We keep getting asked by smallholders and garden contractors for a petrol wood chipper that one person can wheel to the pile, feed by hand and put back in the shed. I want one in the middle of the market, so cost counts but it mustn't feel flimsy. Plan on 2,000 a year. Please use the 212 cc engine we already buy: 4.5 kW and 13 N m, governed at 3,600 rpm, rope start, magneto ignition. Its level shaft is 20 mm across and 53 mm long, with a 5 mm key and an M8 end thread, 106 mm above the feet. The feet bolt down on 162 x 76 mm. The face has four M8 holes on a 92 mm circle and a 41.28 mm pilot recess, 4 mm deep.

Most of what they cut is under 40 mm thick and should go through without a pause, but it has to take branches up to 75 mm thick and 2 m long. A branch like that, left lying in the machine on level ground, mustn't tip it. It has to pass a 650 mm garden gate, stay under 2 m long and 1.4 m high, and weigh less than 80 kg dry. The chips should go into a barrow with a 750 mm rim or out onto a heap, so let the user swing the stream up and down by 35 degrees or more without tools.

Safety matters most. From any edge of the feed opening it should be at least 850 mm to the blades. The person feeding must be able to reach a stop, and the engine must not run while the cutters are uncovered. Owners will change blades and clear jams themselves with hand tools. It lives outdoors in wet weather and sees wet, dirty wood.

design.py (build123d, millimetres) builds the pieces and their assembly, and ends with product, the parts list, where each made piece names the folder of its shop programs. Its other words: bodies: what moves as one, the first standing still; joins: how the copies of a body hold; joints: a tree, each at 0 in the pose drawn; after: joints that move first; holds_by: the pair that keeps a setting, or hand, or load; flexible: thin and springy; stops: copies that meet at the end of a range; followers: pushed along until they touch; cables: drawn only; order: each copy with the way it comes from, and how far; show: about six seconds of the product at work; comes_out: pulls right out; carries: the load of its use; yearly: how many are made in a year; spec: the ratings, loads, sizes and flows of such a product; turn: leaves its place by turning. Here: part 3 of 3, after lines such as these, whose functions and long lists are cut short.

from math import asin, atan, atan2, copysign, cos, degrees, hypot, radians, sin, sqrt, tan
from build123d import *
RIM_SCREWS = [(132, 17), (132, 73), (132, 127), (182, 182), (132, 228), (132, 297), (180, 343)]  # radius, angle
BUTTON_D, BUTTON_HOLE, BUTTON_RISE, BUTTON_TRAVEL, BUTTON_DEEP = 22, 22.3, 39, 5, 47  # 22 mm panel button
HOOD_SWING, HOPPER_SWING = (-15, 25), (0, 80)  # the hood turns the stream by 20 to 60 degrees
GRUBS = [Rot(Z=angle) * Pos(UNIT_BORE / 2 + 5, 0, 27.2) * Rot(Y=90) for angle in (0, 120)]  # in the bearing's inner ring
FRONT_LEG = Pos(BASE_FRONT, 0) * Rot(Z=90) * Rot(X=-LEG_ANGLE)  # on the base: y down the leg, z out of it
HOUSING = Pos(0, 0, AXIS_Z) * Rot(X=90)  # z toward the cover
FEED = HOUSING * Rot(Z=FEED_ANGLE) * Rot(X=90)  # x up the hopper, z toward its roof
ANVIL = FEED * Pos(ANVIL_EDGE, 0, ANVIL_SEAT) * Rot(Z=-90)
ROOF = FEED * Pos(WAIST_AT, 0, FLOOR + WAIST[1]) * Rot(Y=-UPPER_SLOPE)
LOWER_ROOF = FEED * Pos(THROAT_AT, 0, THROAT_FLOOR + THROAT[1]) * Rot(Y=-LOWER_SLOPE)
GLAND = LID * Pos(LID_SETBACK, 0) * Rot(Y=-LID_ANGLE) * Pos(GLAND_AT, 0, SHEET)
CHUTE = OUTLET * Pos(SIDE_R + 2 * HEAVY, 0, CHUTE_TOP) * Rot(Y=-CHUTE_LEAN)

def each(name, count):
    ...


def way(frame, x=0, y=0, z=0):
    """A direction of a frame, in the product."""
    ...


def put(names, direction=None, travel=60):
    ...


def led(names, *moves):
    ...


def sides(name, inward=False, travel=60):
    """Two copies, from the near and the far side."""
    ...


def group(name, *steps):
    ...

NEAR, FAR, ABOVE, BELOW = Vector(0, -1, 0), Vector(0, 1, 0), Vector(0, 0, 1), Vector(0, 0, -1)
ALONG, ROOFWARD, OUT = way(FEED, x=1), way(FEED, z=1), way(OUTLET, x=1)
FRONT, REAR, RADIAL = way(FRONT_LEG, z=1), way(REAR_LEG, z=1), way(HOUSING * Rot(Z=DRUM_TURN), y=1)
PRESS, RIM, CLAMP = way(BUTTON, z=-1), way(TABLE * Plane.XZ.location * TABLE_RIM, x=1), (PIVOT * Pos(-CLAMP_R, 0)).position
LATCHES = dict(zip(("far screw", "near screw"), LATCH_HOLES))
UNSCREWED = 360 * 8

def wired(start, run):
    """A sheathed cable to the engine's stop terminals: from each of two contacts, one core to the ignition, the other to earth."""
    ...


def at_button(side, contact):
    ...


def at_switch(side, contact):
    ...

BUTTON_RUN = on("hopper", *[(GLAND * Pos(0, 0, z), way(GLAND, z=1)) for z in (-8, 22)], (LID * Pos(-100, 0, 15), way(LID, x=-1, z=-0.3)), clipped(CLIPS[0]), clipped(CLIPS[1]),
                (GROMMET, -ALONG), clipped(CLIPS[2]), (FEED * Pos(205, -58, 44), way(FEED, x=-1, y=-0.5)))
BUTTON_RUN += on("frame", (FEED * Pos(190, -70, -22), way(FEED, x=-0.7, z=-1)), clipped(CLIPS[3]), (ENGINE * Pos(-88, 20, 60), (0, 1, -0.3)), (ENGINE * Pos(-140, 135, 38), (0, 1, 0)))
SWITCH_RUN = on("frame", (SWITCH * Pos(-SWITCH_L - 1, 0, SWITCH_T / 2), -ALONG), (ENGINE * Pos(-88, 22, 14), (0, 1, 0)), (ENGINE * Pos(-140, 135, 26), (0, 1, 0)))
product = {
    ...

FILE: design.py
    "stops": [{"joint": "deflector", "at": HOOD_SWING[0], "between": ["Deflector-1", "Clamp lever-1"]},
              {"joint": "deflector", "at": HOOD_SWING[1], "between": ["Deflector-1", "Chute-1"]},
              {"joint": "hopper", "at": HOPPER_SWING[0], "between": ["Foot plate-1", "Inlet plate-1"]},
              {"joint": "hopper", "at": HOPPER_SWING[1], "between": ["Hopper flange-1", "Side ring-1"]}],  # past centre, open for service
    "cables": [*wired(at_button, BUTTON_RUN), *wired(at_switch, SWITCH_RUN)],  # button and interlock lie parallel to the engine's own switch
    "order": [
        put("Base-1"), put(each("Axle sleeve", 2), FRONT),
        put("Brace-1", BELOW, 200),

        put(each("Brace screw", 4)[:2], FRONT), put(each("Brace nut", 4)[:2], -FRONT, 25), put(each("Brace screw", 4)[2:], REAR), put(each("Brace nut", 4)[2:], -REAR, 25),
        put("Foot-1", BELOW), put(each("Foot washer", 2), BELOW), put(each("Foot bolt", 2), BELOW), put(each("Foot nut", 2), ABOVE, 20),
        put("Axle-1", NEAR, 500), put(each("Axle washer", 2), way(FRONT_LEG, y=1)), put(each("Axle screw", 2), -FRONT, 30),

        *[put([f"{piece}-{k}" for piece in ("Tyre", "Rim", "Wheel bearings")], side, 120) for k, side in ((1, NEAR), (2, FAR))],
        *sides("Wheel washer"), *sides("Wheel nut"),
        group("bed", put("Engine plate-1"), put(["Long link-1", "Short link-1"], NEAR)), put("@bed", ABOVE, 150),
        put(["Engine-1", "Fan shroud-1", "Engine switch-1", "Fuel tank-1", "Silencer-1", "Heat shield-1", "Air cleaner-1", "Crankshaft-1"], FAR, 300),
        put(each("Engine bolt", 4), BELOW, 45),
        *[led(each(name, 4)[k:k + 2], ABOVE * 15, Vector(x, 0, 0)) for name in ("Engine washer", "Engine nut") for k, x in ((0, -60), (2, 60))],
        group("housing", put("Back plate-1"), put(["Lower wrapper-1", "Upper wrapper-1"], NEAR), put(["Inlet plate-1", "Hinge bar-1"], ALONG), put("Side ring-1", NEAR),
              put("Outlet flange-1", OUT), put(["Knuckle-1", "Tapped knuckle-1"], ROOFWARD),
              put(each("Dowel", 2), NEAR), put("Centring ring-1", FAR), put("Washer plate-1", FAR),
              put(["Interlock switch-1", "Interlock plunger-1"], FAR), put(each("Switch screw", 2), FAR),
              put("Cable clip-4", FAR), put("Clip washer-4", FAR), put("Frame clip screw-1", FAR),
              led(["Anvil adjuster-1"], ROOFWARD * 25, ALONG * 120), put(each("Anvil washer", 2), -ROOFWARD), put(each("Adjuster bolt", 2), -ROOFWARD),
              put(each("Jack screw", 2), ALONG), put(each("Draw screw", 2), ALONG)),
        put("@housing", NEAR, 250), put(each("Housing washer", 4), NEAR, 130), put(each("Housing screw", 4), NEAR, 130),
        put(each("Link washer", 2), FAR, 10), put(each("Link screw", 2), FAR, 20),
        put("Key-1", NEAR, 130),
        # Each weldment is coated, and the drum machined and balanced, before anything is screwed to it
        group("drum", put("Drum shaft-1"), put("Drum disc-1", NEAR, 100), put("Back disc-1", FAR, 100),
              *[put(f"{piece}-{k}", side) for piece in ("Drum pocket", "Blade seat") for k, side in ((1, RADIAL), (2, -RADIAL))],
              put(each("Drum shell", 2), NEAR, 170),
              *[step for k, side in ((0, RADIAL), (1, -RADIAL)) for step in (put(f"Blade-{k + 1}", side), put(each("Blade screw", 4)[2 * k:2 * k + 2], side))]),
        put("@drum", NEAR, 160), put("Lock washer-1", NEAR, 60), put("Centre bolt-1", NEAR, 150),
        group("cover", put("Cover-1"), put(["Bearing housing-1", "Bearing inner ring-1"], NEAR), put(each("Bearing bolt", 4), FAR), put(each("Bearing nut", 4), NEAR)),
        put("@cover", NEAR), *[put(each(name, len(RIM_SCREWS)), NEAR) for name in ("Cover washer", "Cover screw")],
        *[put(f"Grub screw-{k + 1}", way(HOUSING * grub, z=1)) for k, grub in enumerate(GRUBS)],
        put("Bearing cap-1", NEAR), put(each("Cap washer", 4), NEAR), put(each("Cap nut", 4), NEAR),
        # The anvil goes in through the inlet, tilted over the sill, with the drum in place
        put("Anvil-1", way(ANVIL * Rot(X=8), y=1), 110) | {"turn": {"at": ANVIL.position, "axis": way(ANVIL, x=1), "angle": 8}},
        led(each("Anvil screw", 2), ROOFWARD * 20, ALONG * 60),
        group("lower hopper", put("Lower trough-1"), put("Lower roof-1", ROOFWARD), put("Foot plate-1", -ALONG), put("Hopper flange-1", ALONG),
              put(["Knuckle-2", "Knuckle-3"], ROOFWARD, 25),
              put("Roof screw-3", way(LOWER_ROOF, z=-1), 20), *[put(f"{name}-3", way(LOWER_ROOF, z=1), 20) for name in ("Cable clip", "Clip washer", "Roof nut")]),
        put("@lower hopper", ALONG), put("Hinge bolt-1", NEAR, 140), put(each("Hopper screw", 2), ALONG, 20),
        group("upper hopper", put("Upper floor-1"), put(each("Upper side", 2), ROOFWARD), put("Upper roof-1", ROOFWARD), put("Hopper flange-2", -ALONG), put("Curtain rail-1", ALONG, 100),
              put("Button bracket-1", way(ROOF, z=1)),
              group("handle", put("Handle-1"), put(["Bush-1", "Bush-3"], FAR), put(["Bush-2", "Bush-4"], NEAR)), put("@handle", ROOFWARD, 450),
              put(each("Handle plug", 2), -ROOFWARD),
              put(["Stop button body-1", "Stop button head-1"], -PRESS), put("Stop button nut-1", PRESS), put("Stop button contacts-1", PRESS),
              group("lid", put("Box lid-1"), put("Gland-1", way(GLAND, z=1), 20), put("Gland nut-1", way(GLAND, z=-1), 20)), put("@lid", way(ROOF, x=-1)),
              led([f"Roof screw-{k}" for k in (1, 2, 4, 5)], way(ROOF, z=-80), ALONG * 700), *[put(each(name, 2), way(ROOF, z=1), 20) for name in ("Cable clip", "Clip washer")],
              put([f"Roof nut-{k}" for k in (1, 2, 4, 5)], way(ROOF, z=1), 15),
              put("Curtain-1", ALONG, 450), put("Clamp bar-1", (-1, 0, 0)), put(each("Curtain screw", 4), (-1, 0, 0))),
        put("@upper hopper", ALONG),
        *[led(each("Flange screw", 6)[k:k + 2], ALONG * 21, ROOFWARD * up) for k, up in ((0, -40), (2, -150), (4, 40))],
        *[led(each("Flange nut", 6)[k:k + 2], ALONG * -15, ROOFWARD * up) for k, up in ((0, -40), (2, -150), (4, 40))],
        led(["Grommet-1"], ALONG * 15, ROOFWARD * 40),
        group("table", put("Table-1"), put("Grip-1", NEAR), put("Grip-2", FAR), put(each("Grip plug", 4)[:2], RIM), put(each("Grip plug", 4)[2:], -RIM)),
        put("@table", ALONG),
        *[put([f"{piece}-{k}", f"{piece}-{k + 2}"], side * sign) for piece, sign in (("Table screw", 1), ("Table washer", -1), ("Table nut", -1))
          for k, side in ((1, FAR), (2, NEAR))],
        group("chute", put("Chute-1"), *sides("Clinch nut", True, 20), put("Chute floor-1", way(CHUTE, z=-1)), put("Chute flange-1", -OUT)),
        put("@chute", NEAR, 150), put(each("Chute screw", 4), OUT, 15),
        put("Deflector-1", ABOVE, 100), *sides("Pivot screw"), *sides("Pivot nut", True, 20),
        *sides("Clamp washer"), put("Clamp lever-1", NEAR), put("Wing screw-1", FAR),
    ],
    "show": [{"move": {"lever": 180, "wing screw": 180}, "seconds": 0.5}, {"move": {"deflector": HOOD_SWING[1]}, "seconds": 0.8},
             {"move": {"lever": 0, "wing screw": 0}, "seconds": 0.5}, {"move": {"drum": 1800}, "seconds": 2.2, "steady": True},
             {"move": {"stop": BUTTON_TRAVEL}, "seconds": 0.4}, {"move": dict.fromkeys(LATCHES, UNSCREWED), "seconds": 0.6},
             {"move": {"hopper": HOPPER_SWING[1]}, "seconds": 1.3}],
    "carries": [{"on": ["Table-1"], "newtons": 80}],  # a green branch, 75 mm by 2 m: with its end at the drum, its middle lies on the table
    "spec": {"watts": 4500, "size": [1845, 573, 1285], "grams": 72100, "hot": {"Silencer-1": 300},
             "loads": [{"joint": "drum", "newton_metres": 13}, {"on": "Anvil-1", "newtons": 2000, "way": way(FEED, x=-0.87, z=-0.5)}]},  # a cut across the whole throat
}
